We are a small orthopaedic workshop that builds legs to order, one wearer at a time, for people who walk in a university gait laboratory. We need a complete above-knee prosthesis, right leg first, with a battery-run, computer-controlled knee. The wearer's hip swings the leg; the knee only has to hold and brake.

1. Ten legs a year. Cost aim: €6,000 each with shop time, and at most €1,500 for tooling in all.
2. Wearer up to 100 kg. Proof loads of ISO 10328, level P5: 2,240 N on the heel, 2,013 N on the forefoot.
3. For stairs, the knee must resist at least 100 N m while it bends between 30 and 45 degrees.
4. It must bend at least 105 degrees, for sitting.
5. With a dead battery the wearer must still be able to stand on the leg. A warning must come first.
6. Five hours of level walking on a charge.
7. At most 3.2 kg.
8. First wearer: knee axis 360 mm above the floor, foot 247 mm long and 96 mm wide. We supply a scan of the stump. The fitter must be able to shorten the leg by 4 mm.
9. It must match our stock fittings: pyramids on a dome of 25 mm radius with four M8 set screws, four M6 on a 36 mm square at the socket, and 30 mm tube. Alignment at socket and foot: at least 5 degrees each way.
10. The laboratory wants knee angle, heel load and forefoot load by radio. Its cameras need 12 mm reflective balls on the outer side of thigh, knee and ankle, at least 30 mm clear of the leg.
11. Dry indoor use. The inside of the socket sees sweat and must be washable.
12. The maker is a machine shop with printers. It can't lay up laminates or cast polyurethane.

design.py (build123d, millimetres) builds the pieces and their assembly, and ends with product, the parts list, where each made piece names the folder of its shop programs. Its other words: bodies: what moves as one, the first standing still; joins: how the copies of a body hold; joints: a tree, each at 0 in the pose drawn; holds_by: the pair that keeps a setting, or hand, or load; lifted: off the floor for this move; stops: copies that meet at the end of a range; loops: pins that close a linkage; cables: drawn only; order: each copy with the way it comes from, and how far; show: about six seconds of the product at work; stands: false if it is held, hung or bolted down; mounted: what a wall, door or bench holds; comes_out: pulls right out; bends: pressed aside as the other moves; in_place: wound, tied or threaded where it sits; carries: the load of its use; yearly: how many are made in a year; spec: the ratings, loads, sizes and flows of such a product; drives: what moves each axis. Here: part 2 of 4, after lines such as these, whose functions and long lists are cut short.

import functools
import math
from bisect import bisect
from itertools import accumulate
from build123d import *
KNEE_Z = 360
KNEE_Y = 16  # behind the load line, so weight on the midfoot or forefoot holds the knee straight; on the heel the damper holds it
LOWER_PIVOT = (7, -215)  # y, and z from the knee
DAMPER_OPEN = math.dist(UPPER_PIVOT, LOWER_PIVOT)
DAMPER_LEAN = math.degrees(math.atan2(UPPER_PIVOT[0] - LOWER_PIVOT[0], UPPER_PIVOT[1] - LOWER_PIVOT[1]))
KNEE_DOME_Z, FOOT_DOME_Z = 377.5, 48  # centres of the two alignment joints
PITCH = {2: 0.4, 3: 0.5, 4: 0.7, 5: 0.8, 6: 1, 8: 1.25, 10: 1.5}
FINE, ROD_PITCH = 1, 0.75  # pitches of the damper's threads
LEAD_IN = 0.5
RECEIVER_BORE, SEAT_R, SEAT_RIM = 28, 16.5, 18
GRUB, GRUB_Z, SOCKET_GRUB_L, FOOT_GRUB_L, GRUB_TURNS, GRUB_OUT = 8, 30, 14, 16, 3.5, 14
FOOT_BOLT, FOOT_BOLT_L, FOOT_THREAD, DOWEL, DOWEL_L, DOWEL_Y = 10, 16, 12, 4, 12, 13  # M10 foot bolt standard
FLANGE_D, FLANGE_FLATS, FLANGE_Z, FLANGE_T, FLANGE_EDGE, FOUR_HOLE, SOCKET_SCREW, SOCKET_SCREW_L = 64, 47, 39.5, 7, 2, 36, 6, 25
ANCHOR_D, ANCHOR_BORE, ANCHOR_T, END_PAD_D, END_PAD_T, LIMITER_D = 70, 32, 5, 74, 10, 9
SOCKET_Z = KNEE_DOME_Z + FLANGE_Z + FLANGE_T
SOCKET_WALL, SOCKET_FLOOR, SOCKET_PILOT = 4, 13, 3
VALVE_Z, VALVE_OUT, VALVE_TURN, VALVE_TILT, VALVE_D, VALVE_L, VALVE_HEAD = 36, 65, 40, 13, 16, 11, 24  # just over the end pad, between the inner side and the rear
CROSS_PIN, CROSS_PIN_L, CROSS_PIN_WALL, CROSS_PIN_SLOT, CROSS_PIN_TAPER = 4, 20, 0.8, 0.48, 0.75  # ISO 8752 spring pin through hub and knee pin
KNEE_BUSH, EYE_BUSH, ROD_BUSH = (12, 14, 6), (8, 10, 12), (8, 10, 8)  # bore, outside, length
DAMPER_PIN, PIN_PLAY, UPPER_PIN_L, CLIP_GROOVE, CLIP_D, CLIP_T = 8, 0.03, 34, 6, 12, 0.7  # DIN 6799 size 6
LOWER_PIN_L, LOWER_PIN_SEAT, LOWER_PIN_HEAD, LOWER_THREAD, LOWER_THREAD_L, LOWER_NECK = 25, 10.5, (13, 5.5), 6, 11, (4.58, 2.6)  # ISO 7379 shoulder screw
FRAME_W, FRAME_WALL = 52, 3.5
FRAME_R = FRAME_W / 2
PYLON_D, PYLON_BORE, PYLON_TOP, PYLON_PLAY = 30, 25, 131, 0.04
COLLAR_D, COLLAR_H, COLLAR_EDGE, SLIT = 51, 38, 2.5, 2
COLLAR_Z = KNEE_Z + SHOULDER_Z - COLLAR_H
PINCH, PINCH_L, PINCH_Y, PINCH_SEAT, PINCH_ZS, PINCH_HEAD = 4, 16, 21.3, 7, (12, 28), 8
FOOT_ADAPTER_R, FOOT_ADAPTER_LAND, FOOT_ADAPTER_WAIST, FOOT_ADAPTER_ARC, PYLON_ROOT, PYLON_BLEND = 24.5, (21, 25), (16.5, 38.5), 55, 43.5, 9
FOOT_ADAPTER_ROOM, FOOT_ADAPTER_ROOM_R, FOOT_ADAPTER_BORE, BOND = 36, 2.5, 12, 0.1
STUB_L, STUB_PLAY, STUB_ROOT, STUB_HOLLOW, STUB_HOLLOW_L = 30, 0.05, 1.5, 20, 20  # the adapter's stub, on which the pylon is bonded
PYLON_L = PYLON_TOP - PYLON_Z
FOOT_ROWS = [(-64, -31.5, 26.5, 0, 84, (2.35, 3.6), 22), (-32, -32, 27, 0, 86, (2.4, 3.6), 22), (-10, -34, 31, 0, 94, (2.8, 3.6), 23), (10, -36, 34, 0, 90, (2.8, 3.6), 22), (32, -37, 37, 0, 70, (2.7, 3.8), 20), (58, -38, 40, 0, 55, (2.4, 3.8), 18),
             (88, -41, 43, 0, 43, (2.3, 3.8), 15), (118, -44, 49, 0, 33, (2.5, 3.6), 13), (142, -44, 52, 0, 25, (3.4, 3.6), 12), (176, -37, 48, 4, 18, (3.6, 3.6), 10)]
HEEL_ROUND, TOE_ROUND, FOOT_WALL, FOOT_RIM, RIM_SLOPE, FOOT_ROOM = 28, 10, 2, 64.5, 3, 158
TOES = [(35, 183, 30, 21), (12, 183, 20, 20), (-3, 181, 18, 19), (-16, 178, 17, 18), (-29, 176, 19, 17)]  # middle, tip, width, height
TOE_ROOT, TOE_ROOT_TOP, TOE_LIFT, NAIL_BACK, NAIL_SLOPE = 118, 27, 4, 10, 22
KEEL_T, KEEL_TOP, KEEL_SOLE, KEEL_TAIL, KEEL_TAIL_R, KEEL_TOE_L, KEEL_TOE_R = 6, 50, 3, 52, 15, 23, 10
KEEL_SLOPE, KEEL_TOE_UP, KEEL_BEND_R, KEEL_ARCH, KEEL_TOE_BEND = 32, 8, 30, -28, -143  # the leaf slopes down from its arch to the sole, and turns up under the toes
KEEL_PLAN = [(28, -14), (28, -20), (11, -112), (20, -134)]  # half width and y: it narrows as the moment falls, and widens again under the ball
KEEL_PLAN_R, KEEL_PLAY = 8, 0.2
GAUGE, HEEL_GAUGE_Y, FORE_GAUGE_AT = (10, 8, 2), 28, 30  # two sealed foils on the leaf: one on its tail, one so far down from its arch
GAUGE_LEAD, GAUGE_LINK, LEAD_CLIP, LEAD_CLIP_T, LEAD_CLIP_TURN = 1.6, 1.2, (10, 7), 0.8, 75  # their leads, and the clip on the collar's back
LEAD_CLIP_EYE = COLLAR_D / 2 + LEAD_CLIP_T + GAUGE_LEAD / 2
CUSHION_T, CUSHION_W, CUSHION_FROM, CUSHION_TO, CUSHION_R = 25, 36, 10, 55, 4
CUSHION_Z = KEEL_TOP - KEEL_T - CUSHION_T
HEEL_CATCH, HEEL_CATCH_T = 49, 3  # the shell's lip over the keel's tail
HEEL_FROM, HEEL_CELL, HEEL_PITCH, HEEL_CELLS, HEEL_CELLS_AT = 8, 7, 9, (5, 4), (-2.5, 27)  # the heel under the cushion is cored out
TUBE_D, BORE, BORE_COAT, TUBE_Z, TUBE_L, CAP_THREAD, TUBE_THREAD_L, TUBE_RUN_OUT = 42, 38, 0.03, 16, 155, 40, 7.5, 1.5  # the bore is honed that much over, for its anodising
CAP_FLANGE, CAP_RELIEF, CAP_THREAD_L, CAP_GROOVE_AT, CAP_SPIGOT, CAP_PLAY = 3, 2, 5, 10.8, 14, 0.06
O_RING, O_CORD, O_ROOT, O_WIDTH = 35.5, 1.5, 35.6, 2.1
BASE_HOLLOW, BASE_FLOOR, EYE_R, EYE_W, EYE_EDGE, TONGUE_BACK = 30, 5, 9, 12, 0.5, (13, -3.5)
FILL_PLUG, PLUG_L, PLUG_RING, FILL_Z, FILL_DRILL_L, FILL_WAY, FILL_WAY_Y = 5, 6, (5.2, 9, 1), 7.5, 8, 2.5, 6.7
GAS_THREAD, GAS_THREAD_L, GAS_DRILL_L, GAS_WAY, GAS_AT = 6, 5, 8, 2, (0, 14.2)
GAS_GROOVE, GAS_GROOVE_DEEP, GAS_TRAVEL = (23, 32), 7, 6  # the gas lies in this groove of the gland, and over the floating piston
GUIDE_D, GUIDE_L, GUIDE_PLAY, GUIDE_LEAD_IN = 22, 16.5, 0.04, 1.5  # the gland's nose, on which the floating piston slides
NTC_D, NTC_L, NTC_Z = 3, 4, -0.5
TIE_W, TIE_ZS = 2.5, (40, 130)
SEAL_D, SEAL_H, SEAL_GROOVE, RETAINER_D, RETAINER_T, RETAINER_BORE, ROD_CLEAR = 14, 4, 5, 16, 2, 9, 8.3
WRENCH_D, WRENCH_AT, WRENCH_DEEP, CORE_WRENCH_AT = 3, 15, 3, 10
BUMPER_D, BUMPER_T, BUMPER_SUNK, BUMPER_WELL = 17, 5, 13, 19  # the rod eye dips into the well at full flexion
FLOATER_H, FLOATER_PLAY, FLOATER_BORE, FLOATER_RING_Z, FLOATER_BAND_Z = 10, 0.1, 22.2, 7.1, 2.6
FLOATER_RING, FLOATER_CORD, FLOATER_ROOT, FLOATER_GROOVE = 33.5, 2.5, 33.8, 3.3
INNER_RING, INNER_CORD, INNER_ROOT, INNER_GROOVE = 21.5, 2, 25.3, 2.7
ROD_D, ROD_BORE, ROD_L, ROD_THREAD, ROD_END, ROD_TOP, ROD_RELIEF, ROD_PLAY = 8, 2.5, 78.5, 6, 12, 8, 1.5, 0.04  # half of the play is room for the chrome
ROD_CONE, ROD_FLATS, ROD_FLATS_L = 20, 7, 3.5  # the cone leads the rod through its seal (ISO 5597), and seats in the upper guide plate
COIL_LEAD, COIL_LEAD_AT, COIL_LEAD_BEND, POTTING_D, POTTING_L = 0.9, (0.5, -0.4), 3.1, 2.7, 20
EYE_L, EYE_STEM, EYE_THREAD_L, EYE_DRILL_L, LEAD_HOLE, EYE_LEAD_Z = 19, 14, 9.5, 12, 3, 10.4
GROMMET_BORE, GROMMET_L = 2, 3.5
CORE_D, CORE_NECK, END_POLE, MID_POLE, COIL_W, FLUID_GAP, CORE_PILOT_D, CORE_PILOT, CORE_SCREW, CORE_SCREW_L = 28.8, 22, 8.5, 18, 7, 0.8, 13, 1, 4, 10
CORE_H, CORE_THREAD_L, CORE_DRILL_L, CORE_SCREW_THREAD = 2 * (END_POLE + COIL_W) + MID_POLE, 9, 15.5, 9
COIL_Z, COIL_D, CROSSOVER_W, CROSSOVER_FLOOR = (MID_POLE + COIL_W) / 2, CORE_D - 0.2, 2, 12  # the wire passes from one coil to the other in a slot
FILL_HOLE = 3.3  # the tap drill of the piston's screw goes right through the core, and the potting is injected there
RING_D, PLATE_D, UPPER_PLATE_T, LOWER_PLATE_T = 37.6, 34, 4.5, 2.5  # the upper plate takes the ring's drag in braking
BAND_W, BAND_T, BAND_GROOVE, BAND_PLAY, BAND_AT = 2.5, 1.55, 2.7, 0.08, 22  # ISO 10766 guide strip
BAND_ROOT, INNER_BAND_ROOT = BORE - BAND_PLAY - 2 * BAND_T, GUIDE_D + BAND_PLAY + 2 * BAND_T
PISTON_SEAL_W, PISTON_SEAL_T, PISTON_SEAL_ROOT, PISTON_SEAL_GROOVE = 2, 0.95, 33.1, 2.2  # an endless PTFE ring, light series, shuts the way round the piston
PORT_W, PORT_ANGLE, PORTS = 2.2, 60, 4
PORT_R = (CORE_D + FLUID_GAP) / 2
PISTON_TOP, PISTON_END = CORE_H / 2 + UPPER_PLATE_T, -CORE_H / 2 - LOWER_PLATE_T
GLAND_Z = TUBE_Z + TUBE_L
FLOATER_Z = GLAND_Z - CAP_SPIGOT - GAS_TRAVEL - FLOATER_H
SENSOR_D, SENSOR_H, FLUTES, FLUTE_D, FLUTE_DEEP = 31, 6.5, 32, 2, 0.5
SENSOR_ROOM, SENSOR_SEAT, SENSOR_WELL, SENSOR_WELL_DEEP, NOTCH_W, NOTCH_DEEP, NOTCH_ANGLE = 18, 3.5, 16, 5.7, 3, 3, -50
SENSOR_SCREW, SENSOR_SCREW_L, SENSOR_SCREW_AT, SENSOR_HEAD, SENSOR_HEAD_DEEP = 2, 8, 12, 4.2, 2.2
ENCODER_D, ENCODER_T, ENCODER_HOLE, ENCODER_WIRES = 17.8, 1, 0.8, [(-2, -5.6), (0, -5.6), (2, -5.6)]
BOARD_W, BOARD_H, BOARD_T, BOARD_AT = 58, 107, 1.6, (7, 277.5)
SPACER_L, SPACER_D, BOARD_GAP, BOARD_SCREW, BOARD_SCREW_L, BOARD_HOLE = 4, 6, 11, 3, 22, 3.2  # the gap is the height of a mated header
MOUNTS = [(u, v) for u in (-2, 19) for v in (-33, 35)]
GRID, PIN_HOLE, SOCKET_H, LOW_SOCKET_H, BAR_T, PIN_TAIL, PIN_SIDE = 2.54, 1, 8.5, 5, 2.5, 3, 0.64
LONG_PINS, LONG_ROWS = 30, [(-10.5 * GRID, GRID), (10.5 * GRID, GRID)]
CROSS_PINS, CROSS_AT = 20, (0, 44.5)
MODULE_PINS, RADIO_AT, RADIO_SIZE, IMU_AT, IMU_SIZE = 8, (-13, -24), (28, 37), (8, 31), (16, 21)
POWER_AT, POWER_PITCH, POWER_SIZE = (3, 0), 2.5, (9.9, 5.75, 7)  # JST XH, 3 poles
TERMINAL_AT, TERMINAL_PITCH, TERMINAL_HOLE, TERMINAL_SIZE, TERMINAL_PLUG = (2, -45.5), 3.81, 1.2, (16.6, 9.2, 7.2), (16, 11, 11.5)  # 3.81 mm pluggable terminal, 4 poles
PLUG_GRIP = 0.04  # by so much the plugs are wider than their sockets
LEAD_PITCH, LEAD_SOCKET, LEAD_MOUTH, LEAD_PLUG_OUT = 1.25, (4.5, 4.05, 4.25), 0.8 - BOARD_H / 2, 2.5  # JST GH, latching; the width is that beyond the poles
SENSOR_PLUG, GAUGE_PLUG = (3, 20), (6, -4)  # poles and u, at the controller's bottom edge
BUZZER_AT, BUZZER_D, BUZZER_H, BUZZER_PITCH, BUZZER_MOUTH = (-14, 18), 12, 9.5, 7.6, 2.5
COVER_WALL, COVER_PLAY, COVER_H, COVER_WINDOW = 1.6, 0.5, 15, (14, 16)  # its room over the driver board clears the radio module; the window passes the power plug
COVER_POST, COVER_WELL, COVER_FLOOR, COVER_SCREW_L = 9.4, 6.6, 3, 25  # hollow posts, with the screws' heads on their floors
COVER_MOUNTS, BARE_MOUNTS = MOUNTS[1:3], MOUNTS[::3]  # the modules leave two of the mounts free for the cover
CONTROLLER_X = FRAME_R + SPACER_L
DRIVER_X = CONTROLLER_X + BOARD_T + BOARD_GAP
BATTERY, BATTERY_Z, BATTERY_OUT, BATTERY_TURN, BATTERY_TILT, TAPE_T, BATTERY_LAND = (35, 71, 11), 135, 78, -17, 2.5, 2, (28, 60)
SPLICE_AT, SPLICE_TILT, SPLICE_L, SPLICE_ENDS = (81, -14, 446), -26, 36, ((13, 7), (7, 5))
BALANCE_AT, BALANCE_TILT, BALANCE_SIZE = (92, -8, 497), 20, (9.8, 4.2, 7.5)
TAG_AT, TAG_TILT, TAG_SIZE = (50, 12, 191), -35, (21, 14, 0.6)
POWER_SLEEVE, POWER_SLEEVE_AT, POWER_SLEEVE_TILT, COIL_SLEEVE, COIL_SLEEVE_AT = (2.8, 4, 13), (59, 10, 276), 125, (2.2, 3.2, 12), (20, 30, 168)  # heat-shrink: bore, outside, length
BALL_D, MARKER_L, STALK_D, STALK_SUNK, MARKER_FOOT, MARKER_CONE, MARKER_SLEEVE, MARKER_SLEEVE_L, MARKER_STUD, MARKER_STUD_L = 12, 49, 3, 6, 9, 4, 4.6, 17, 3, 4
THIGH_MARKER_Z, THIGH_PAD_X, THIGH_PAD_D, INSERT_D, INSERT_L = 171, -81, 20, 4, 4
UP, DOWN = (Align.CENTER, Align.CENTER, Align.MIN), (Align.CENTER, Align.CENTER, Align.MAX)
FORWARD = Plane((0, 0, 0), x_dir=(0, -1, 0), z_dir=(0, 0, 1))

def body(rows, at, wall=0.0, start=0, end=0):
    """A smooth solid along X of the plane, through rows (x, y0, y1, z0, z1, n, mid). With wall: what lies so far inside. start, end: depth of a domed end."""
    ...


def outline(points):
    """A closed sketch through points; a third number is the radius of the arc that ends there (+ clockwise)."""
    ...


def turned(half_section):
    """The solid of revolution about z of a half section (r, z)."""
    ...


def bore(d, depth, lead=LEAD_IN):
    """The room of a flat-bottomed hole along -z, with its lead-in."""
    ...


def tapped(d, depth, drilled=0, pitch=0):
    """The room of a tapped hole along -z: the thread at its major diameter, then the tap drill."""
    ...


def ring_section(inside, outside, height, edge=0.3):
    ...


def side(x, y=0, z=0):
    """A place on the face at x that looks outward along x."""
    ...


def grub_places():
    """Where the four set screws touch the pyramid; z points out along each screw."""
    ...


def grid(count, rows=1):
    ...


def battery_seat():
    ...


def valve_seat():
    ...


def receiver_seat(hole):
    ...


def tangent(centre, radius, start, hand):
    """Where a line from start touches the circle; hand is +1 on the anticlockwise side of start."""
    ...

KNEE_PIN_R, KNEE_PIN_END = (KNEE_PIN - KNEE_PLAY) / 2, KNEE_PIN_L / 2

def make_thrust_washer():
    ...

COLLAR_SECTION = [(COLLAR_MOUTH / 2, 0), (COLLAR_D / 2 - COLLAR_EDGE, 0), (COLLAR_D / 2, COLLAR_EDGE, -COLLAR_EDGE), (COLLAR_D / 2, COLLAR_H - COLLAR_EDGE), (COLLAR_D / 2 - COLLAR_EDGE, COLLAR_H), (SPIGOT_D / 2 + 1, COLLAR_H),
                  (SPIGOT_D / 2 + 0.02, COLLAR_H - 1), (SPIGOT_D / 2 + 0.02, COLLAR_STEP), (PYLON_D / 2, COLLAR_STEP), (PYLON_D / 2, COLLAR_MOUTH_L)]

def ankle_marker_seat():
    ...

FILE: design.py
def make_collar():
    with BuildPart() as collar:
        add(turned(COLLAR_SECTION))
        Box(SLIT, COLLAR_D, COLLAR_H, align=(Align.CENTER, Align.MIN, Align.MIN), mode=Mode.SUBTRACT)
        with Locations(*[side(PINCH_SEAT, PINCH_Y, z) for z in PINCH_ZS]):
            Cylinder(PINCH_HEAD / 2, COLLAR_D, align=UP, mode=Mode.SUBTRACT)
            Cylinder(PINCH / 2 + 0.25, PINCH_SEAT, align=DOWN, mode=Mode.SUBTRACT)
            Cylinder(PINCH / 2, PINCH_L, align=DOWN, mode=Mode.SUBTRACT)
        with Locations(*[side(PINCH_SEAT - PINCH_L, PINCH_Y, z) for z in PINCH_ZS]):  # the threads end on a spot face
            Cylinder(PINCH_HEAD / 2, COLLAR_D, align=UP, mode=Mode.SUBTRACT)
        with Locations(ankle_marker_seat()):
            Cylinder(MARKER_FOOT / 2 + 0.5, 2, align=UP, mode=Mode.SUBTRACT)
            Cylinder(MARKER_STUD / 2, COLLAR_D / 4, align=DOWN, mode=Mode.SUBTRACT)
    return collar.part


PYLON_R, STUB_R, STUB_TOP = (PYLON_D - PYLON_PLAY) / 2, (PYLON_BORE - STUB_PLAY) / 2, PYLON_ROOT + STUB_L
PYLON_SECTION = [(PYLON_BORE / 2 + STUB_ROOT, 0), (PYLON_R, 0), (PYLON_R, PYLON_L - LEAD_IN), (PYLON_R - LEAD_IN, PYLON_L), (PYLON_BORE / 2, PYLON_L), (PYLON_BORE / 2, STUB_ROOT)]


def make_pylon():
    """A plain tube that sets the leg's length. It is made long, and the fitter cuts it to the wearer and the shoe, down to 5 mm under this length"""
    return turned(PYLON_SECTION)


def foot_adapter_section():
    hollow = STUB_TOP - STUB_HOLLOW_L
    return [*receiver_seat(RECEIVER_BORE), (FOOT_ADAPTER_R, FOOT_ADAPTER_LAND[0]), (FOOT_ADAPTER_R, FOOT_ADAPTER_LAND[1]), (*FOOT_ADAPTER_WAIST, -FOOT_ADAPTER_ARC), (PYLON_R, PYLON_ROOT, PYLON_BLEND),
            (STUB_R + STUB_ROOT, PYLON_ROOT), (STUB_R, PYLON_ROOT + STUB_ROOT, STUB_ROOT), (STUB_R, STUB_TOP - LEAD_IN), (STUB_R - LEAD_IN, STUB_TOP), (STUB_HOLLOW / 2, STUB_TOP), (STUB_HOLLOW / 2, hollow),
            (FOOT_ADAPTER_BORE / 2, hollow - (STUB_HOLLOW - FOOT_ADAPTER_BORE) / 2), (FOOT_ADAPTER_BORE / 2, FOOT_ADAPTER_ROOM),
            (RECEIVER_BORE / 2 - FOOT_ADAPTER_ROOM_R, FOOT_ADAPTER_ROOM), (RECEIVER_BORE / 2, FOOT_ADAPTER_ROOM - FOOT_ADAPTER_ROOM_R, FOOT_ADAPTER_ROOM_R)]


def make_foot_adapter():
    with BuildPart() as adapter:
        add(turned(foot_adapter_section()))
        with Locations(*grub_places()):
            Cylinder(GRUB / 2, FOOT_ADAPTER_R, align=UP, mode=Mode.SUBTRACT)
    return adapter.part


# ======== Foot
def keel_line():
    """The leaf's middle from the side (y, z), tail to tip, with its bends as corners."""
    high, low, up = KEEL_TOP - KEEL_T / 2, KEEL_SOLE + KEEL_T / 2, math.radians(KEEL_TOE_UP)
    return [(KEEL_TAIL, high), (KEEL_ARCH, high), (KEEL_ARCH - (high - low) / math.tan(math.radians(KEEL_SLOPE)), low), (KEEL_TOE_BEND, low), (KEEL_TOE_BEND - KEEL_TOE_L * math.cos(up), low + KEEL_TOE_L * math.sin(up))]


def keel_plan(tip):
    """The leaf from above, as far as y = tip."""
    centre = (0, KEEL_TAIL - KEEL_TAIL_R)
    tail = tangent(centre, KEEL_TAIL_R, KEEL_PLAN[0], 1)
    half = [(tail.X, tail.Y), *KEEL_PLAN, (KEEL_PLAN[-1][0], tip)]
    with BuildSketch() as sketch:
        add(outline([(*half[0], KEEL_TAIL_R), *half[1:], *[(-x, y) for x, y in half[::-1]]]))
        fillet([v for v in vertices() if tip + 1 < v.Y < tail.Y - 1], KEEL_PLAN_R)
    return sketch.sketch


def make_keel():
    """A leaf spring that gives 3.5 mm under the ball and 7.5 mm under the toes at 1000 N. A step of 1200 N on the ball stresses it to 400 MPa, and to 580 under the pyramid's rim; it lasts to about 780."""
    line = keel_line()
    with BuildPart() as keel:
        with BuildSketch(Plane.YZ):
            with BuildLine() as middle:
                FilletPolyline(*line, radius=KEEL_BEND_R + KEEL_T / 2)
            trace(middle.line, KEEL_T)
        extrude(amount=FRAME_W, both=True)
        extrude(keel_plan(line[-1][0] - KEEL_T), 2 * KEEL_TOP, dir=(0, 0, 1), mode=Mode.INTERSECT)
        fillet([e for e in edges() if e.center().Y < line[-1][0] + 1 and e.length < KEEL_T + 0.1], KEEL_TOE_R)
        with Locations((0, 0, KEEL_TOP)):
            Hole(FOOT_BOLT / 2 + 0.25)
        with Locations((0, DOWEL_Y, KEEL_TOP)):  # the heel cushion shuts the dowel in
            Hole((DOWEL + 0.05) / 2)
    return keel.part


def make_heel_cushion():
    half = CUSHION_W / 2
    with BuildPart() as cushion:
        with BuildSketch():
            add(outline([(-half, CUSHION_FROM), (half, CUSHION_FROM), (half, CUSHION_TO - half), (0, CUSHION_TO, -half), (-half, CUSHION_TO - half, -half)]))
            fillet(vertices().group_by(Axis.Y)[0], CUSHION_R)
        extrude(amount=CUSHION_T)
    return cushion.part


def toe(x, tip, width, height):
    rows = [(TOE_ROOT, x - width / 4, x + width / 4, TOE_LIFT + 2, TOE_ROOT_TOP, 2.2), (tip - 30, x - width / 2, x + width / 2, TOE_LIFT, height + 4, 2.5), (tip, x - width / 2, x + width / 2, TOE_LIFT + 1, height, 2.5)]
    with BuildPart() as part:
        add(body(rows, FORWARD, end=0.4 * width))
        with Locations(Pos(x, NAIL_BACK - tip, height) * Rot(NAIL_SLOPE, 0, 0)):  # the nail
            Box(width, 2 * NAIL_BACK, 5, align=UP, mode=Mode.SUBTRACT)
    return part.part


@functools.cache
def foot_skin():
    with BuildPart() as skin:
        add(body(FOOT_ROWS, FORWARD, start=HEEL_ROUND, end=TOE_ROUND))
        for sizes in TOES:
            add(toe(*sizes))
        with Locations(Pos(0, 0, FOOT_RIM) * Rot(-RIM_SLOPE, 0, 0)):
            Box(200, 200, 60, align=UP, mode=Mode.SUBTRACT)
    return skin.part


@functools.cache
def foot_room():
    """The hollow of the shell, over its sole and heel"""
    rear, low = (Align.CENTER, Align.MIN, Align.MIN), keel_line()[-2]
    with BuildPart() as heel:
        with Locations((0, HEEL_FROM)):
            Box(200, 100, CUSHION_Z, align=rear)
        with Locations(HEEL_CELLS_AT), GridLocations(HEEL_PITCH, HEEL_PITCH, *HEEL_CELLS):
            Hole(HEEL_CELL / 2)
    with BuildPart() as room:
        add(body(FOOT_ROWS, FORWARD, FOOT_WALL, start=HEEL_ROUND, end=TOE_ROUND))
        split(bisect_by=Plane.XZ.offset(FOOT_ROOM), keep=Keep.BOTTOM)
        Box(200, 400, 2 * KEEL_SOLE, mode=Mode.SUBTRACT)
        add(heel.part, mode=Mode.SUBTRACT)
        with Locations((0, HEEL_CATCH, KEEL_TOP + KEEL_PLAY)):  # the lip that snaps over the keel's tail
            Box(200, HEEL_ROUND, HEEL_CATCH_T, align=rear, mode=Mode.SUBTRACT)
        with Locations(Pos(0, *low) * Rot(-KEEL_TOE_UP, 0, 0) * Pos(0, -KEEL_TOE_L - 1, -KEEL_T / 2)):  # pocket for the keel's tip
            Box(2 * (KEEL_PLAN[-1][0] + KEEL_PLAY), KEEL_TOE_L - 3, KEEL_T + KEEL_PLAY, align=rear)
    return room.part


def make_foot_shell():
    """A soft shell that is pulled over the keel, and renewed when worn."""
    with BuildPart() as shell:
        add(foot_skin())
        add(foot_room(), mode=Mode.SUBTRACT)
    return shell.part


# ======== Damper
def tube_section():
    r, core, run = TUBE_D / 2, (CAP_THREAD - FINE) / 2, TUBE_THREAD_L + TUBE_RUN_OUT
    mouth = [((BORE + BORE_COAT) / 2, run + 1.4), (core, run), (core, TUBE_THREAD_L), (CAP_THREAD / 2, TUBE_THREAD_L), (CAP_THREAD / 2, 0), (r - 0.3, 0), (r, 0.3)]
    return mouth + [(x, TUBE_L - z) for x, z in mouth[::-1]]


def make_tube():
    return turned(tube_section())


def cap_outside(length):
    """What both caps share, from the face that bears on the tube inward: relief, thread, land and O-ring groove."""
    land, relief, end = (BORE - CAP_PLAY) / 2, CAP_THREAD / 2 - 0.8, CAP_RELIEF + CAP_THREAD_L
    return [(TUBE_D / 2 - LEAD_IN, -CAP_FLANGE), (TUBE_D / 2, LEAD_IN - CAP_FLANGE), (TUBE_D / 2, 0), (relief, 0), (relief, CAP_RELIEF), (CAP_THREAD / 2, CAP_RELIEF), (CAP_THREAD / 2, end - 0.6), (CAP_THREAD / 2 - 0.6, end), (land, end),
            (land, CAP_GROOVE_AT), (O_ROOT / 2, CAP_GROOVE_AT), (O_ROOT / 2, CAP_GROOVE_AT + O_WIDTH), (land, CAP_GROOVE_AT + O_WIDTH), (land, length - 0.4), (land - 0.4, length)]


BASE_UNDER = TUBE_Z - CAP_FLANGE
BASE_BOSS = math.hypot(TONGUE_BACK[0], EYE_W / 2) + 0.5
BASE_SECTION = [(0, -EYE_R - 0.5), (BASE_BOSS, -EYE_R - 0.5), (BASE_BOSS, BASE_UNDER), *[(r, TUBE_Z + z) for r, z in cap_outside(CAP_SPIGOT)], (BASE_HOLLOW / 2, TUBE_Z + CAP_SPIGOT), (BASE_HOLLOW / 2, BASE_UNDER + BASE_FLOOR), (0, BASE_UNDER + BASE_FLOOR)]
FILL_PORT, NTC_SEAT = (Pos(0, TONGUE_BACK[0], z) * Rot(-90, 0, 0) for z in (FILL_Z, NTC_Z))


def tongue_profile():
    """The lower eye from the side (y, z); its flat back takes the fill plug and the thermistor."""
    heel = tangent((0, 0), EYE_R, TONGUE_BACK, -1)
    return outline([(-EYE_R, BASE_UNDER), (-EYE_R, 0), (heel.X, heel.Y, -EYE_R), TONGUE_BACK, (TONGUE_BACK[0], BASE_UNDER)])


def make_base_cap():
    with BuildPart() as cap:
        add(turned(BASE_SECTION))
        split(bisect_by=Plane.XY.offset(BASE_UNDER))
        extrude(Plane.YZ * tongue_profile(), EYE_W / 2, both=True)
        with Locations(*[side(s * EYE_W / 2) for s in (1, -1)]):
            add(bore(EYE_BUSH[1], EYE_W / 2, 0.3), mode=Mode.SUBTRACT)
        with Locations(FILL_PORT):
            add(tapped(FILL_PLUG, PLUG_L + 0.5, FILL_DRILL_L), mode=Mode.SUBTRACT)
        with Locations((0, FILL_WAY_Y, FILL_Z)):  # from the plug up into the cylinder
            Cylinder(FILL_WAY / 2, TUBE_Z, align=UP, mode=Mode.SUBTRACT)
        with Locations(NTC_SEAT):
            Cylinder(NTC_D / 2 + BOND / 2, NTC_L, align=DOWN, mode=Mode.SUBTRACT)
    return cap.part


GLAND_END, GUIDE_R = -CAP_SPIGOT - GUIDE_L, (GUIDE_D - GUIDE_PLAY) / 2
GLAND_BUSH_TOP, GLAND_SEAL_TOP, RETAINER_TOP = CAP_FLANGE - BUMPER_SUNK, GLAND_END + RETAINER_T + SEAL_GROOVE, GLAND_END + RETAINER_T
GLAND_SECTION = [(RETAINER_D / 2 + 0.3, GLAND_END), (GUIDE_R - LEAD_IN, GLAND_END), (GUIDE_R, GLAND_END + GUIDE_LEAD_IN), (GUIDE_R, -CAP_SPIGOT), *[(r, -z) for r, z in cap_outside(CAP_SPIGOT)[::-1]],
                 (BUMPER_WELL / 2 + LEAD_IN, CAP_FLANGE), (BUMPER_WELL / 2, CAP_FLANGE - LEAD_IN), (BUMPER_WELL / 2, GLAND_BUSH_TOP), (ROD_BUSH[1] / 2 + 0.3, GLAND_BUSH_TOP), (ROD_BUSH[1] / 2, GLAND_BUSH_TOP - 0.3),
                 (ROD_BUSH[1] / 2, GLAND_BUSH_TOP - ROD_BUSH[2]), (ROD_CLEAR / 2, GLAND_BUSH_TOP - ROD_BUSH[2]), (ROD_CLEAR / 2, GLAND_SEAL_TOP), (SEAL_D / 2, GLAND_SEAL_TOP), (SEAL_D / 2, RETAINER_TOP + 0.8), (SEAL_D / 2 + 0.3, RETAINER_TOP),
                 (RETAINER_D / 2, RETAINER_TOP), (RETAINER_D / 2, GLAND_END + 0.3)]


def make_gland():
    with BuildPart() as gland:
        add(turned(GLAND_SECTION))
        with BuildSketch(Plane.XY.offset(-CAP_SPIGOT)):
            Circle(GAS_GROOVE[1] / 2)
            Circle(GAS_GROOVE[0] / 2, mode=Mode.SUBTRACT)
        extrude(amount=GAS_GROOVE_DEEP, mode=Mode.SUBTRACT)
        with Locations((*GAS_AT, CAP_FLANGE)):
            add(tapped(GAS_THREAD, GAS_THREAD_L + 1.5, GAS_DRILL_L), mode=Mode.SUBTRACT)
            Hole(GAS_WAY / 2, CAP_FLANGE + CAP_SPIGOT)
        with Locations((0, 0, CAP_FLANGE)), PolarLocations(WRENCH_AT, 2):  # for a pin spanner
            Cylinder(WRENCH_D / 2, WRENCH_DEEP, align=DOWN, mode=Mode.SUBTRACT)
    return gland.part


RETAINER_R = (RETAINER_D + 0.08) / 2
RETAINER_SECTION = [(RETAINER_BORE / 2, 0), (RETAINER_R, 0), (RETAINER_R, RETAINER_T - 0.3), (RETAINER_R - 0.3, RETAINER_T), (RETAINER_BORE / 2, RETAINER_T)]


def make_seal_retainer():
    return turned(RETAINER_SECTION)


def make_bumper():
    with BuildPart() as bumper:
        Cylinder(BUMPER_D / 2, BUMPER_T, align=UP)
        Hole(ROD_D / 2)
    return bumper.part


def groove(r, root, z, width):
    """The corners of a groove about z in a round of radius r, from below."""
    return [(r, z - width / 2), (root / 2, z - width / 2), (root / 2, z + width / 2), (r, z + width / 2)]


def floater_section():
    """A ring between the tube and the gland's nose. The guide strips lie on the fluid's side, and keep the iron from the O-rings."""
    r, hole, edge = (BORE - FLOATER_PLAY) / 2, FLOATER_BORE / 2, 0.3
    inside = [*groove(hole, INNER_BAND_ROOT, FLOATER_BAND_Z, BAND_GROOVE), *groove(hole, INNER_ROOT, FLOATER_RING_Z, INNER_GROOVE)]
    return [(hole + edge, 0), (r - edge, 0), (r, edge), *groove(r, BAND_ROOT, FLOATER_BAND_Z, BAND_GROOVE), *groove(r, FLOATER_ROOT, FLOATER_RING_Z, FLOATER_GROOVE), (r, FLOATER_H - edge), (r - edge, FLOATER_H),
            (hole + edge, FLOATER_H), (hole, FLOATER_H - edge), *inside[::-1], (hole, edge)]


def make_floating_piston():
    return turned(floater_section())


ROD_R, ROD_ROOT = (ROD_D - ROD_PLAY) / 2, ROD_THREAD - 1.1
ROD_CONE_L = (ROD_R - ROD_THREAD / 2) / math.tan(math.radians(ROD_CONE))


def rod_section():
    def end(shoulder, length):
        return [(ROD_BORE / 2, length), (ROD_THREAD / 2 - 0.5, length), (ROD_THREAD / 2, length - 0.5), (ROD_THREAD / 2, shoulder + ROD_RELIEF), (ROD_ROOT / 2, shoulder + ROD_RELIEF), (ROD_ROOT / 2, shoulder)]

    return [*[(r, -z) for r, z in end(ROD_CONE_L, ROD_END)], (ROD_THREAD / 2, -ROD_CONE_L), (ROD_R, 0), (ROD_R, ROD_L - 0.1), (ROD_R - 0.1, ROD_L), *end(ROD_L, ROD_L + ROD_TOP)[::-1]]


def make_rod():
    with BuildPart() as rod:
        add(turned(rod_section()))
        with Locations(*[side(s * ROD_FLATS / 2, 0, ROD_L) for s in (1, -1)]):  # spanner flats; they never reach the bush
            Box(ROD_D, 2 * ROD_FLATS_L, ROD_D, align=UP, mode=Mode.SUBTRACT)
        with Locations((0, 0, -ROD_END)):  # reamed to clean metal for the potting
            Cylinder(POTTING_D / 2, POTTING_L, align=UP, mode=Mode.SUBTRACT)
    return rod.part


def eye_profile():
    with BuildSketch() as sketch:
        Circle(EYE_R)
        Rectangle(EYE_STEM, EYE_L, align=(Align.CENTER, Align.MAX))
        fillet([v for v in vertices() if -EYE_R < v.Y < -1], 4.5)
    return sketch.sketch


def make_rod_eye():
    with BuildPart() as eye:
        extrude(Plane.YZ * eye_profile(), EYE_W / 2, both=True)
        chamfer(edges().group_by(Axis.X)[0] + edges().group_by(Axis.X)[-1], EYE_EDGE)  # leads it into the fork
        with Locations(*[side(s * EYE_W / 2) for s in (1, -1)]):
            add(bore(EYE_BUSH[1], EYE_W / 2, 0.3), mode=Mode.SUBTRACT)
        with Locations(Pos(0, 0, -EYE_L) * Rot(180, 0, 0)):
            add(tapped(ROD_THREAD, EYE_THREAD_L, EYE_DRILL_L, ROD_PITCH), mode=Mode.SUBTRACT)
        with Locations(Pos(0, 0, EYE_LEAD_Z - EYE_L) * Rot(-90, 0, 0)):  # the coil's leads leave here
            Cylinder(LEAD_HOLE / 2, EYE_STEM, align=UP, mode=Mode.SUBTRACT)
    return eye.part


def core_section():
    r, seat, floor = CORE_D / 2, CORE_PILOT_D / 2 + 0.01, CORE_H / 2 - CORE_PILOT - 0.1
    half = [*groove(r, CORE_NECK, COIL_Z, COIL_W), (r, CORE_H / 2 - 0.3), (r - 0.3, CORE_H / 2), (seat + 0.3, CORE_H / 2), (seat, CORE_H / 2 - 0.3), (seat, floor), (FILL_HOLE / 2, floor)]
    return [(x, -z) for x, z in half[::-1]] + half


def crossover():
    """The room of the slot across the middle pole."""
    return Pos(0, CROSSOVER_FLOOR) * Box(CROSSOVER_W, CORE_D, MID_POLE, align=(Align.CENTER, Align.MIN, Align.CENTER), mode=Mode.PRIVATE)

def make_core():
    """Two coils, wound against each other, share the middle pole. At 2.2 A each neck carries 1.5 T and the gap 0.6 T."""
    with BuildPart() as core:
        add(turned(core_section()))
        add(crossover(), mode=Mode.SUBTRACT)
        with Locations((0, 0, CORE_H / 2)):
            add(tapped(ROD_THREAD, CORE_THREAD_L, CORE_DRILL_L, ROD_PITCH), mode=Mode.SUBTRACT)
        with Locations(Pos(0, 0, -CORE_H / 2) * Rot(180, 0, 0)):
            add(tapped(CORE_SCREW, CORE_SCREW_THREAD), mode=Mode.SUBTRACT)
            with PolarLocations(CORE_WRENCH_AT, 2):  # for a pin spanner
                Cylinder(WRENCH_D / 2, WRENCH_DEEP, align=DOWN, mode=Mode.SUBTRACT)
        with Locations(Pos(0, 0, COIL_Z) * Rot(-90, 0, 0)):  # the coil's leads are potted in this hole
            Cylinder(LEAD_HOLE / 2, CORE_D, align=UP, mode=Mode.SUBTRACT)
    return core.part


def flux_ring_section():
    """The seal's groove lies over the middle pole, where no flux runs along the ring."""
    def half(end):
        return [*groove(RING_D / 2, BAND_ROOT, BAND_AT, BAND_GROOVE), (RING_D / 2, end - 0.3), (RING_D / 2 - 0.3, end), (PLATE_D / 2 + 0.3, end), (PLATE_D / 2, end - 0.3), (PLATE_D / 2, CORE_H / 2), (CORE_D / 2 + FLUID_GAP, CORE_H / 2)]

    return [(x, -z) for x, z in half(-PISTON_END)[::-1]] + groove(RING_D / 2, PISTON_SEAL_ROOT, 0, PISTON_SEAL_GROOVE) + half(PISTON_TOP)


def make_flux_ring():
    return turned(flux_ring_section())


def plate_section(thick, hole, mouth):
    """With a mouth wider than the hole, a cone for the rod joins the two."""
    r, pilot = PLATE_D / 2 - 0.015, CORE_PILOT_D / 2 - 0.01
    cone = [(hole / 2, thick - (mouth - hole) / 2 / math.tan(math.radians(ROD_CONE)))] if mouth > hole else []
    return [(hole / 2, -CORE_PILOT), (pilot, -CORE_PILOT), (pilot, 0), (r, 0), (r, thick - 0.3), (r - 0.3, thick), (mouth / 2, thick), *cone]


UPPER_PLATE, LOWER_PLATE = (UPPER_PLATE_T, ROD_THREAD + 0.1, 2 * ROD_R), (LOWER_PLATE_T, CORE_SCREW + 0.5, CORE_SCREW + 0.5)


def guide_plate(thick, hole, mouth):
    with BuildPart() as plate:
        add(turned(plate_section(thick, hole, mouth)))
        with BuildSketch():  # ports over the fluid gap
            with PolarLocations(0, PORTS):
                SlotArc(Edge.make_circle(PORT_R, start_angle=-PORT_ANGLE / 2, end_angle=PORT_ANGLE / 2), PORT_W)
        extrude(amount=thick, mode=Mode.SUBTRACT)
    return plate.part


def make_upper_plate():
    return guide_plate(*UPPER_PLATE)


def make_lower_plate():
    return guide_plate(*LOWER_PLATE)


# ======== Sensor, boards and markers
SENSOR_SECTION = [(SENSOR_ROOM / 2 + 0.3, 0), (SENSOR_D / 2, 0), (SENSOR_D / 2, SENSOR_H - 1), (SENSOR_D / 2 - 1, SENSOR_H), (0, SENSOR_H), (0, SENSOR_WELL_DEEP), (SENSOR_WELL / 2, SENSOR_WELL_DEEP), (SENSOR_WELL / 2, SENSOR_SEAT),
                  (SENSOR_ROOM / 2, SENSOR_SEAT), (SENSOR_ROOM / 2, 0.3)]
FLUTE_AT = SENSOR_D / 2 + FLUTE_D / 2 - FLUTE_DEEP


def make_sensor_cap():
    with BuildPart() as cap:
        add(turned(SENSOR_SECTION))
        with PolarLocations(FLUTE_AT, FLUTES, start_angle=180 / FLUTES):
            Cylinder(FLUTE_D / 2, SENSOR_H, align=UP, mode=Mode.SUBTRACT)
        with Locations((0, 0, SENSOR_H)), PolarLocations(SENSOR_SCREW_AT, 2, start_angle=90):
            CounterBoreHole(SENSOR_SCREW / 2 + 0.2, SENSOR_HEAD / 2, SENSOR_HEAD_DEEP)
        with Locations(Rot(0, 0, NOTCH_ANGLE)):  # way out for the cable
            Box(SENSOR_D, NOTCH_W, NOTCH_DEEP, align=(Align.MIN, Align.CENTER, Align.MIN), mode=Mode.SUBTRACT)
    return cap.part


def make_encoder_board():
    with BuildPart() as board:
        with BuildSketch():
            Circle(ENCODER_D / 2)
            with Locations(*ENCODER_WIRES):
                Circle(ENCODER_HOLE / 2, mode=Mode.SUBTRACT)
        extrude(amount=ENCODER_T)
    return board.part


def shifted(points, at):
    return [(at[0] + u, at[1] + v) for u, v in points]


STACK_HOLES = [p for at in LONG_ROWS for p in shifted(grid(LONG_PINS), at)] + shifted([(v, u) for u, v in grid(CROSS_PINS, 2)], CROSS_AT)
POWER_PINS = [(k * POWER_PITCH, 0) for k in (-1, 0, 1)]
TERMINAL_PINS = [((k - 1.5) * TERMINAL_PITCH, 0) for k in range(4)]
BUZZER_PINS = [(s * BUZZER_PITCH / 2, 0) for s in (1, -1)]


def stack_board(holes):
    with BuildPart() as board:
        with BuildSketch():
            Rectangle(BOARD_W, BOARD_H)
            for d, places in [(BOARD_HOLE, MOUNTS), (PIN_HOLE, STACK_HOLES), *holes]:
                with Locations(*places):
                    Circle(d / 2, mode=Mode.SUBTRACT)
        extrude(amount=BOARD_T)
    return board.part


def make_controller_board():
    return stack_board([])


def make_driver_board():
    return stack_board([(PIN_HOLE, shifted(grid(MODULE_PINS), RADIO_AT) + shifted(grid(MODULE_PINS), IMU_AT) + shifted(POWER_PINS, POWER_AT) + shifted(BUZZER_PINS, BUZZER_AT)), (TERMINAL_HOLE, shifted(TERMINAL_PINS, TERMINAL_AT))])


def make_board_cover():
    """It stands with two posts on the driver board's face, z = 0, and reaches back to the controller. It is open below for the plugs."""
    back, align = -BOARD_GAP - 2 * BOARD_T, (Align.CENTER, Align.MIN, Align.MIN)
    with BuildPart() as cover:
        with Locations((0, -BOARD_H / 2, back)):
            Box(BOARD_W + 2 * (COVER_PLAY + COVER_WALL), BOARD_H + COVER_PLAY + COVER_WALL, COVER_H + COVER_WALL - back, align=align)
            Box(BOARD_W + 2 * COVER_PLAY, BOARD_H + COVER_PLAY, COVER_H - back, align=align, mode=Mode.SUBTRACT)
        with Locations(*[(*at, 0) for at in COVER_MOUNTS]):
            Cylinder(COVER_POST / 2, COVER_H, align=UP)
            Cylinder(BOARD_HOLE / 2, COVER_H, align=UP, mode=Mode.SUBTRACT)
        with Locations(*[(*at, COVER_FLOOR) for at in COVER_MOUNTS]):  # for the screws' heads and the key
            Cylinder(COVER_WELL / 2, COVER_H, align=UP, mode=Mode.SUBTRACT)
        with Locations((*POWER_AT, COVER_H)):
            Box(*COVER_WINDOW, COVER_WALL, align=UP, mode=Mode.SUBTRACT)
        with Locations((*BUZZER_AT, COVER_H)):  # lets the buzzer be heard
            Cylinder(BUZZER_MOUTH, COVER_WALL, align=UP, mode=Mode.SUBTRACT)
    return cover.part


MARKER_SECTION = [(0, -MARKER_STUD_L), (MARKER_STUD / 2 - 0.3, -MARKER_STUD_L), (MARKER_STUD / 2, 0.3 - MARKER_STUD_L), (MARKER_STUD / 2, -1), (MARKER_STUD / 2 - 0.35, -1), (MARKER_STUD / 2 - 0.35, 0), (MARKER_FOOT / 2, 0), (MARKER_FOOT / 2, 1),
                  (MARKER_SLEEVE / 2, MARKER_CONE), (MARKER_SLEEVE / 2, MARKER_SLEEVE_L), (0, MARKER_SLEEVE_L)]
STALK_Z = MARKER_SLEEVE_L - STALK_SUNK
STALK_L = MARKER_L - STALK_Z


def make_marker_foot():
    with BuildPart() as foot:
        add(turned(MARKER_SECTION))
        with Locations((0, 0, MARKER_SLEEVE_L)):
            Cylinder((STALK_D + BOND) / 2, STALK_SUNK, align=DOWN, mode=Mode.SUBTRACT)
    return foot.part


def make_marker_stalk():
    with BuildPart() as stalk:
        Cylinder(STALK_D / 2, STALK_L, align=UP)
    return stalk.part


# ======== Bought parts
def screw(d, length, head, key):
    """A screw along -z from the face that bears; head is its half section from the shank outward and up."""
    edge = min(0.12 * d, 0.6)
    top = head[-1][1]
    with BuildPart() as part:
        add(turned([(0, -length), (d / 2 - edge, -length), (d / 2, edge - length), *head, (0, top)]))
        with BuildSketch(Plane.XY.offset(top)):
            RegularPolygon(key / 2, 6, major_radius=False)
        extrude(amount=-0.45 * d, mode=Mode.SUBTRACT)
    return part.part


def make_cap_screw(d, length):
    r, key = {2: (1.9, 1.5), 3: (2.75, 2.5), 4: (3.5, 3), 8: (6.5, 6), 10: (8, 8)}[d]
    return screw(d, length, [(d / 2, 0), (r, 0), (r, 0.9 * d), (r - 0.09 * d, d)], key)


def make_button_screw(d, length):
    r, key = {3: (2.85, 2), 4: (3.8, 2.5), 5: (4.75, 3)}[d]
    return screw(d, length, [(d / 2, 0), (r, 0), (r, 0.08 * d), (0.42 * d, 0.55 * d, -1.2 * d)], key)


def make_countersunk_screw(d, length):
    return screw(d, length, [(d / 2, -0.62 * d), (1.12 * d, 0)], 4)


def make_set_screw(d, length):
    return screw(d, length, [(d / 2, -0.4), (d / 2 - 0.4, 0)], d / 2)


def make_dowel(d, length):
    return turned([(0, 0), (d / 2 - 0.2, 0), (d / 2, 0.6), (d / 2, length - 0.6), (d / 2 - 0.2, length), (0, length)])


def make_spring_pin():
    with BuildPart() as pin:
        with Locations((0, 0, -CROSS_PIN_L / 2)):
            Cylinder(CROSS_PIN / 2, CROSS_PIN_L)
            chamfer(pin.edges().filter_by(GeomType.CIRCLE), CROSS_PIN_TAPER, 0.5 * CROSS_PIN_WALL)
            Cylinder(CROSS_PIN / 2 - CROSS_PIN_WALL, CROSS_PIN_L, mode=Mode.SUBTRACT)
        with Locations((0, -CROSS_PIN / 2, -CROSS_PIN_L / 2)):
            Box(CROSS_PIN_SLOT, CROSS_PIN, CROSS_PIN_L, mode=Mode.SUBTRACT)
    return pin.part


def make_ring(inside, outside, height):
    with BuildPart() as ring:
        Cylinder(outside / 2, height, align=UP)
        Hole(inside / 2)
    return ring.part


def make_bush(inside, outside, length):
    return turned(ring_section(inside, outside, length, 0.2))


def make_lower_pin():
    """A shoulder screw; its shoulder seats on z = 0."""
    r, (head, high), (neck, neck_l), top = DAMPER_PIN / 2 - 0.01, LOWER_PIN_HEAD, LOWER_NECK, LOWER_PIN_L
    return screw(LOWER_THREAD, LOWER_THREAD_L, [(LOWER_THREAD / 2, -neck_l), (neck / 2, -neck_l), (neck / 2, 0), (r - 0.25, 0), (r, 0.25), (r, top), (head / 2, top), (head / 2, top + high - 0.5), (head / 2 - 0.5, top + high)], 4)


def make_gas_valve():
    """A rubber pellet in a threaded case, charged through a needle. Its top lies flush on z = 0, and its nose seals on the port's floor."""
    nose = (GAS_THREAD - PITCH[GAS_THREAD]) / 2 - 0.1
    with BuildPart() as valve:
        add(turned([(0, -GAS_DRILL_L), (nose, -GAS_DRILL_L), (nose, -GAS_THREAD_L), (GAS_THREAD / 2, -GAS_THREAD_L), (GAS_THREAD / 2, 0), (0, 0)]))
        with BuildSketch():
            RegularPolygon(GAS_THREAD / 4, 6, major_radius=False)
        extrude(amount=-GAS_THREAD_L / 2, mode=Mode.SUBTRACT)
        Hole(GAS_WAY / 4, GAS_THREAD_L)
    return valve.part


def make_e_clip():
    with BuildPart() as clip:
        with BuildSketch():
            Circle(CLIP_D / 2)
            Circle(CLIP_GROOVE / 2, mode=Mode.SUBTRACT)
            Polygon((-0.44 * CLIP_GROOVE, 0), (-0.44 * CLIP_GROOVE, -2), (-0.3 * CLIP_D, -CLIP_D / 2), (0.3 * CLIP_D, -CLIP_D / 2), (0.44 * CLIP_GROOVE, -2), (0.44 * CLIP_GROOVE, 0), align=None, mode=Mode.SUBTRACT)
        extrude(amount=CLIP_T)
    return clip.part


def make_o_ring(inside, cord):
    with BuildPart() as ring:
        Torus((inside + cord) / 2, cord / 2)
    return ring.part


def make_rod_seal():
    r, w, h = ROD_D / 2, (SEAL_D - ROD_D) / 2, SEAL_H
    return turned([(r + x * w, z * h) for x, z in [(0.5, 0.55), (0.3, 1), (0.12, 1), (0, 0.82), (0.05, 0.4), (0.02, 0.06), (0.07, 0), (0.93, 0), (0.98, 0.06), (0.95, 0.4), (1, 0.82), (0.88, 1), (0.7, 1)]])


def make_disc(d, height):
    with BuildPart() as disc:
        Cylinder(d / 2, height, align=UP)
    return disc.part


def make_coil():
    with BuildPart() as coil:
        add(crossover())
        Cylinder(COIL_D / 2, CORE_H, mode=Mode.INTERSECT)
        with Locations(*[(0, 0, s * COIL_Z - COIL_W / 2) for s in (1, -1)]):
            add(make_ring(CORE_NECK, COIL_D, COIL_W))
    return coil.part


def make_potting():
    """Epoxy round the coil's leads. It fills the core's hole, the rod's whole bore and both lead holes, and the pressure seats it on the rod's end."""
    eye, end, floor = PISTON_TOP + ROD_L, PISTON_TOP - ROD_END, CORE_H / 2 - CORE_DRILL_L
    steps = [(FILL_HOLE, CORE_SCREW_THREAD - CORE_H / 2, floor), (ROD_THREAD - ROD_PITCH, floor, end), (POTTING_D, end, end + POTTING_L), (ROD_BORE, end + POTTING_L, eye + ROD_TOP), (ROD_THREAD - ROD_PITCH, eye + ROD_TOP, eye + EYE_DRILL_L)]
    (x, y), mouths = COIL_LEAD_AT, [(CORE_NECK / 2, COIL_Z), (EYE_STEM / 2, eye + EYE_LEAD_Z)]
    with BuildPart() as plug:
        add(turned([(0, steps[0][1]), *[(d / 2, z) for d, *ends in steps for z in ends], (0, steps[-1][2])]))
        for out, z in mouths:
            with Locations(Pos(0, 0, z) * Rot(-90, 0, 0)):
                Cylinder(LEAD_HOLE / 2, out - GROMMET_L, align=UP)
        for s in (1, -1):
            with BuildLine() as lead:
                FilletPolyline((s * x, *mouths[0]), *[(s * x, y, z) for _, z in mouths], (s * x, *mouths[1]), radius=COIL_LEAD_BEND)
            with BuildSketch(Plane((s * x, *mouths[0]), z_dir=(0, 1, 0))):
                Circle(COIL_LEAD / 2)
            sweep(path=lead.line, mode=Mode.SUBTRACT)
    return plug.part


def make_lead_clip():
    """Its foam tape follows the collar, round the z axis; the lead lies in the eye on +x."""
    (width, length), r = LEAD_CLIP, COLLAR_D / 2
    with BuildPart() as clip:
        with BuildSketch():
            Circle(r + LEAD_CLIP_T)
            Rectangle(2 * r, width, align=(Align.MIN, Align.CENTER), mode=Mode.INTERSECT)
            with Locations((LEAD_CLIP_EYE, 0)):
                Circle(GAUGE_LEAD / 2 + LEAD_CLIP_T + 0.2)
                Circle(GAUGE_LEAD / 2, mode=Mode.SUBTRACT)
                Rectangle(width, GAUGE_LEAD / 2, align=(Align.MIN, Align.CENTER), mode=Mode.SUBTRACT)
            Circle(r, mode=Mode.SUBTRACT)
        extrude(amount=length / 2, both=True)
    return clip.part


def make_insert():
    return turned([(MARKER_STUD / 2, -INSERT_L), (INSERT_D / 2, -INSERT_L), (INSERT_D / 2, 0), (MARKER_STUD / 2, 0)])


def make_cable_tie():
    """Drawn closed round the tube and the coil's leads."""
    with BuildPart() as tie:
        with BuildSketch():
            for grow, mode in ((1, Mode.ADD), (0, Mode.SUBTRACT)):
                Circle(TUBE_D / 2 + grow, mode=mode)
                with Locations((0, TUBE_D / 2)):
                    Circle(2.2 + grow, mode=mode)
            with PolarLocations(TUBE_D / 2 + 2, 1, start_angle=65):  # ratchet head
                Rectangle(3.6, 4.5)
        extrude(amount=TIE_W)
    return tie.part


def make_valve():
    return turned([(1.5, -VALVE_L), (VALVE_D / 2, -VALVE_L), (VALVE_D / 2, 0), (VALVE_HEAD / 2, 0), (VALVE_HEAD / 2, 3), (VALVE_HEAD / 2 - 2, 5), (5, 5), (5, 7), (0, 7), (0, 0), (1.5, 0)])


def make_marker_ball():
    with BuildPart() as ball:
        Sphere(BALL_D / 2)
        Cylinder((STALK_D + BOND) / 2, BALL_D, align=DOWN, mode=Mode.SUBTRACT)
    return ball.part


def make_pins(places, start, end):
    with BuildPart() as pins:
        with Locations(*[(*at, start) for at in places]):
            Box(PIN_SIDE, PIN_SIDE, end - start, align=UP)
    return pins.part


def make_pin_socket(count, rows=1, height=SOCKET_H):
    with BuildPart() as strip:
        Box(rows * GRID, count * GRID, height, align=UP)
        with Locations(*[(*at, height) for at in grid(count, rows)]):
            Box(0.9, 0.9, height - 2 + 0.01, align=DOWN, mode=Mode.SUBTRACT)
        add(make_pins(grid(count, rows), -PIN_TAIL, 0))
    return strip.part


def make_header_bar(count, rows=1):
    with BuildPart() as bar:
        Box(rows * GRID, count * GRID, BAR_T, align=UP)
        add(make_pins(grid(count, rows), 0, BAR_T), mode=Mode.SUBTRACT)
    return bar.part


def make_module(size, socket_h, chip):
    """A small plug-in board with one row of pins along its front edge; it stands on z = 0, the top of its socket."""
    middle = size[0] / 2 - 2
    with BuildPart() as module:
        Box(GRID, MODULE_PINS * GRID, BAR_T, align=UP)
        with Locations((middle, 0, BAR_T)):
            Box(*size, 1, align=UP)
        with Locations((middle + 1, 0, BAR_T + 1)):
            Box(*chip, align=UP)
        add(make_pins(grid(MODULE_PINS), 2.5 - socket_h, BAR_T + 2))
    return module.part


def make_power_socket():
    width, depth, height = POWER_SIZE
    with BuildPart() as part:
        Box(width, depth, height, align=UP)
        with Locations((0, 0, 1.5)):
            Box(width - 1.6, depth - 1.6, height, align=UP, mode=Mode.SUBTRACT)
        with Locations((0, depth / 2, 1.5)):  # key
            Box(1.6, 2, height, align=UP, mode=Mode.SUBTRACT)
        add(make_pins(POWER_PINS, -PIN_TAIL, 0))
    return part.part


def make_power_plug():
    width, depth, height = POWER_SIZE
    with BuildPart() as part:
        Box(width - 1.6 + PLUG_GRIP, depth - 1.6, height + 1, align=UP)
        with Locations((0, depth / 2 - 0.8, 0)):
            Box(1.4, 1.4, height - 1, align=UP)
        with Locations(*[(*at, height + 1) for at in POWER_PINS]):
            Box(1.9, 2.2, 4, align=DOWN, mode=Mode.SUBTRACT)
    return part.part


def make_buzzer():
    with BuildPart() as part:
        Cylinder(BUZZER_D / 2, BUZZER_H, align=UP)
        with Locations((0, 0, BUZZER_H)):
            Cylinder(BUZZER_MOUTH / 2, 1, align=DOWN, mode=Mode.SUBTRACT)
        add(make_pins(BUZZER_PINS, -PIN_TAIL, 0))
    return part.part


TERMINAL_MOUTH = -BOARD_H / 2 - TERMINAL_AT[1]


def make_terminal_socket():
    width, depth, height = TERMINAL_SIZE
    with BuildPart() as part:
        with Locations((0, TERMINAL_MOUTH, 0)):
            Box(width, depth, height, align=(Align.CENTER, Align.MIN, Align.MIN))
        with Locations((0, TERMINAL_MOUTH, 1)):
            Box(width - 2, depth - 3, height - 2, align=(Align.CENTER, Align.MIN, Align.MIN), mode=Mode.SUBTRACT)
        add(make_pins(TERMINAL_PINS, -PIN_TAIL, 0))
    return part.part


def make_terminal_plug():
    (width, length, height), (socket_w, socket_l, socket_h) = TERMINAL_PLUG, TERMINAL_SIZE
    with BuildPart() as part:
        with BuildSketch(Plane.YZ):
            Polygon((-length, 0), (0, 0), (0, socket_h), (-2.5, height), (2 - length, height), (-length, height - 3), align=None)
        extrude(amount=width / 2, both=True)
        with Locations((0, 0, 1)):
            Box(socket_w - 2 + PLUG_GRIP, socket_l - 3, socket_h - 2, align=(Align.CENTER, Align.MIN, Align.MIN))
        with Locations(*[(u, -length / 2, height) for u, _ in TERMINAL_PINS]):  # clamp screws
            Cylinder(1.4, 2.5, align=DOWN, mode=Mode.SUBTRACT)
        with Locations(*[(u, -length, socket_h / 2 + 1) for u, _ in TERMINAL_PINS]):  # wire entries
            Box(2.6, 8, 3, mode=Mode.SUBTRACT)
    return part.part


def lead_socket_size(poles):
    return (poles - 1) * LEAD_PITCH + LEAD_SOCKET[0], *LEAD_SOCKET[1:]


def make_lead_socket(poles):
    """It stands on z = 0, with its mouth on y = 0."""
    width, depth, height = lead_socket_size(poles)
    with BuildPart() as part:
        Box(width, depth, height, align=(Align.CENTER, Align.MIN, Align.MIN))
        with Locations((0, 0, 0.6)):
            Box(width - 2, depth - 0.8, height - 1.2, align=(Align.CENTER, Align.MIN, Align.MIN), mode=Mode.SUBTRACT)
    return part.part


def make_lead_plug(poles):
    width, depth, height = lead_socket_size(poles)
    with BuildPart() as part:
        with Locations((0, -LEAD_PLUG_OUT, 0.6)):
            Box(width - 2 + PLUG_GRIP, LEAD_PLUG_OUT + depth - 0.8, height - 1.2, align=(Align.CENTER, Align.MIN, Align.MIN))
        with Locations((0, -LEAD_PLUG_OUT, height - 0.6)):  # latch
            Box(width / 2, LEAD_PLUG_OUT - 0.3, 1, align=(Align.CENTER, Align.MIN, Align.MIN))
    return part.part


def make_block(size, edge=0.0):
    with BuildPart() as block:
        Box(*size, align=UP)
        if edge:
            fillet(edges(), edge)
    return block.part


def make_splice():
    """A plug pair in the battery's lead, wrapped in tape."""
    with BuildPart() as splice:
        for z, (width, depth) in zip((0, -SPLICE_L), SPLICE_ENDS):
            with BuildSketch(Plane.XY.offset(z)):
                RectangleRounded(width, depth, 2)
        loft()
    return splice.part


def make_tag():
    length, width, thick = TAG_SIZE
    with BuildPart() as tag:
        with BuildSketch(Plane.XZ):
            Rectangle(length, width, align=(Align.MAX, Align.CENTER))
            fillet(vertices(), 5)
        extrude(amount=thick / 2, both=True)
        Cylinder((COIL_LEAD + thick) / 2, width / 3)  # the fold round the lead
        Cylinder(COIL_LEAD / 2, width, mode=Mode.SUBTRACT)
    return tag.part


# ======== Places
KNEE = Pos(0, 0, KNEE_Z)
SOCKET = Pos(0, 0, SOCKET_Z)
CYLINDER = KNEE * Pos(0, *LOWER_PIVOT) * Rot(-DAMPER_LEAN, 0, 0)
EYE = CYLINDER * Pos(0, 0, DAMPER_OPEN)
ROD = EYE * Pos(0, 0, -EYE_L - ROD_L)
PISTON = ROD * Pos(0, 0, -PISTON_TOP)
GLAND, FLOATER = (CYLINDER * Pos(0, 0, z) for z in (GLAND_Z, FLOATER_Z))
FLIP, ACROSS = Rot(180, 0, 0), side(1e-9)
SENSOR = KNEE * side(FRAME_R, KNEE_Y)
ENCODER = SENSOR * Pos(0, 0, SENSOR_SEAT) * Rot(0, 0, 90 + NOTCH_ANGLE) * Rot(0, 180, 0)
CONTROLLER, DRIVER = side(CONTROLLER_X, *BOARD_AT), side(DRIVER_X, *BOARD_AT)
CONTROLLER_TOP, DRIVER_TOP, DRIVER_UNDER = CONTROLLER * Pos(0, 0, BOARD_T), DRIVER * Pos(0, 0, BOARD_T), DRIVER * Rot(0, 180, 0)
BATTERY_PLACE = SOCKET * battery_seat() * Pos(0, 0, TAPE_T)
SPLICE, BALANCE = Pos(*SPLICE_AT) * Rot(0, SPLICE_TILT, 0), Pos(*BALANCE_AT) * Rot(0, BALANCE_TILT, 0) * FLIP
TERMINAL = DRIVER_TOP * Pos(TERMINAL_AT[0], -BOARD_H / 2)
SENSOR_SOCKET, GAUGE_SOCKET = (CONTROLLER_TOP * Pos(u, LEAD_MOUTH) for _, u in (SENSOR_PLUG, GAUGE_PLUG))
TAG = Pos(*TAG_AT) * Rot(0, TAG_TILT, 0)
SLEEVES = [Pos(*POWER_SLEEVE_AT) * Rot(0, POWER_SLEEVE_TILT, 0), Pos(*COIL_SLEEVE_AT) * ACROSS]
GROMMETS = [PISTON * Pos(0, CORE_NECK / 2, COIL_Z) * Rot(90, 0, 0), EYE * Pos(0, EYE_STEM / 2, EYE_LEAD_Z - EYE_L) * Rot(90, 0, 0), SENSOR * Rot(0, 0, NOTCH_ANGLE) * Pos(SENSOR_D / 2, 0, NOTCH_DEEP / 2) * Rot(0, -90, 0)]
KEEPER = KNEE * side(-FRAME_R, KNEE_Y) * Rot(0, 0, 180)
VALVE = SOCKET * valve_seat()
HEEL_GAUGE, FORE_GAUGE = Pos(0, HEEL_GAUGE_Y, KEEL_TOP), Pos(0, *keel_line()[1]) * Rot(KEEL_SLOPE, 0, 0) * Pos(0, -FORE_GAUGE_AT, KEEL_T / 2)
CLIP = Pos(0, 0, COLLAR_Z + sum(PINCH_ZS) / 2) * Rot(0, 0, LEAD_CLIP_TURN)
MARKERS = [SOCKET * side(THIGH_PAD_X, 0, THIGH_MARKER_Z), KNEE * side(-KNEE_PIN_END, KNEE_Y), Pos(0, 0, COLLAR_Z) * ankle_marker_seat()]
SOCKET_GRUBS = [Pos(0, 0, KNEE_DOME_Z) * at for at in grub_places()]
FOOT_GRUBS = [Pos(0, 0, FOOT_DOME_Z) * at for at in grub_places()]

if __name__ == "__main__":
    o_ring, e_clip, eye_bush, knee_bush, thrust_washer = make_o_ring(O_RING, O_CORD), make_e_clip(), make_bush(*EYE_BUSH), make_bush(*KNEE_BUSH), make_thrust_washer()
    limiter, band, grommet = make_ring(SOCKET_SCREW + 0.6, LIMITER_D, SOCKET_FLOOR), make_ring(BAND_ROOT, BAND_ROOT + 2 * BAND_T, BAND_W), make_ring(GROMMET_BORE, LEAD_HOLE, GROMMET_L)
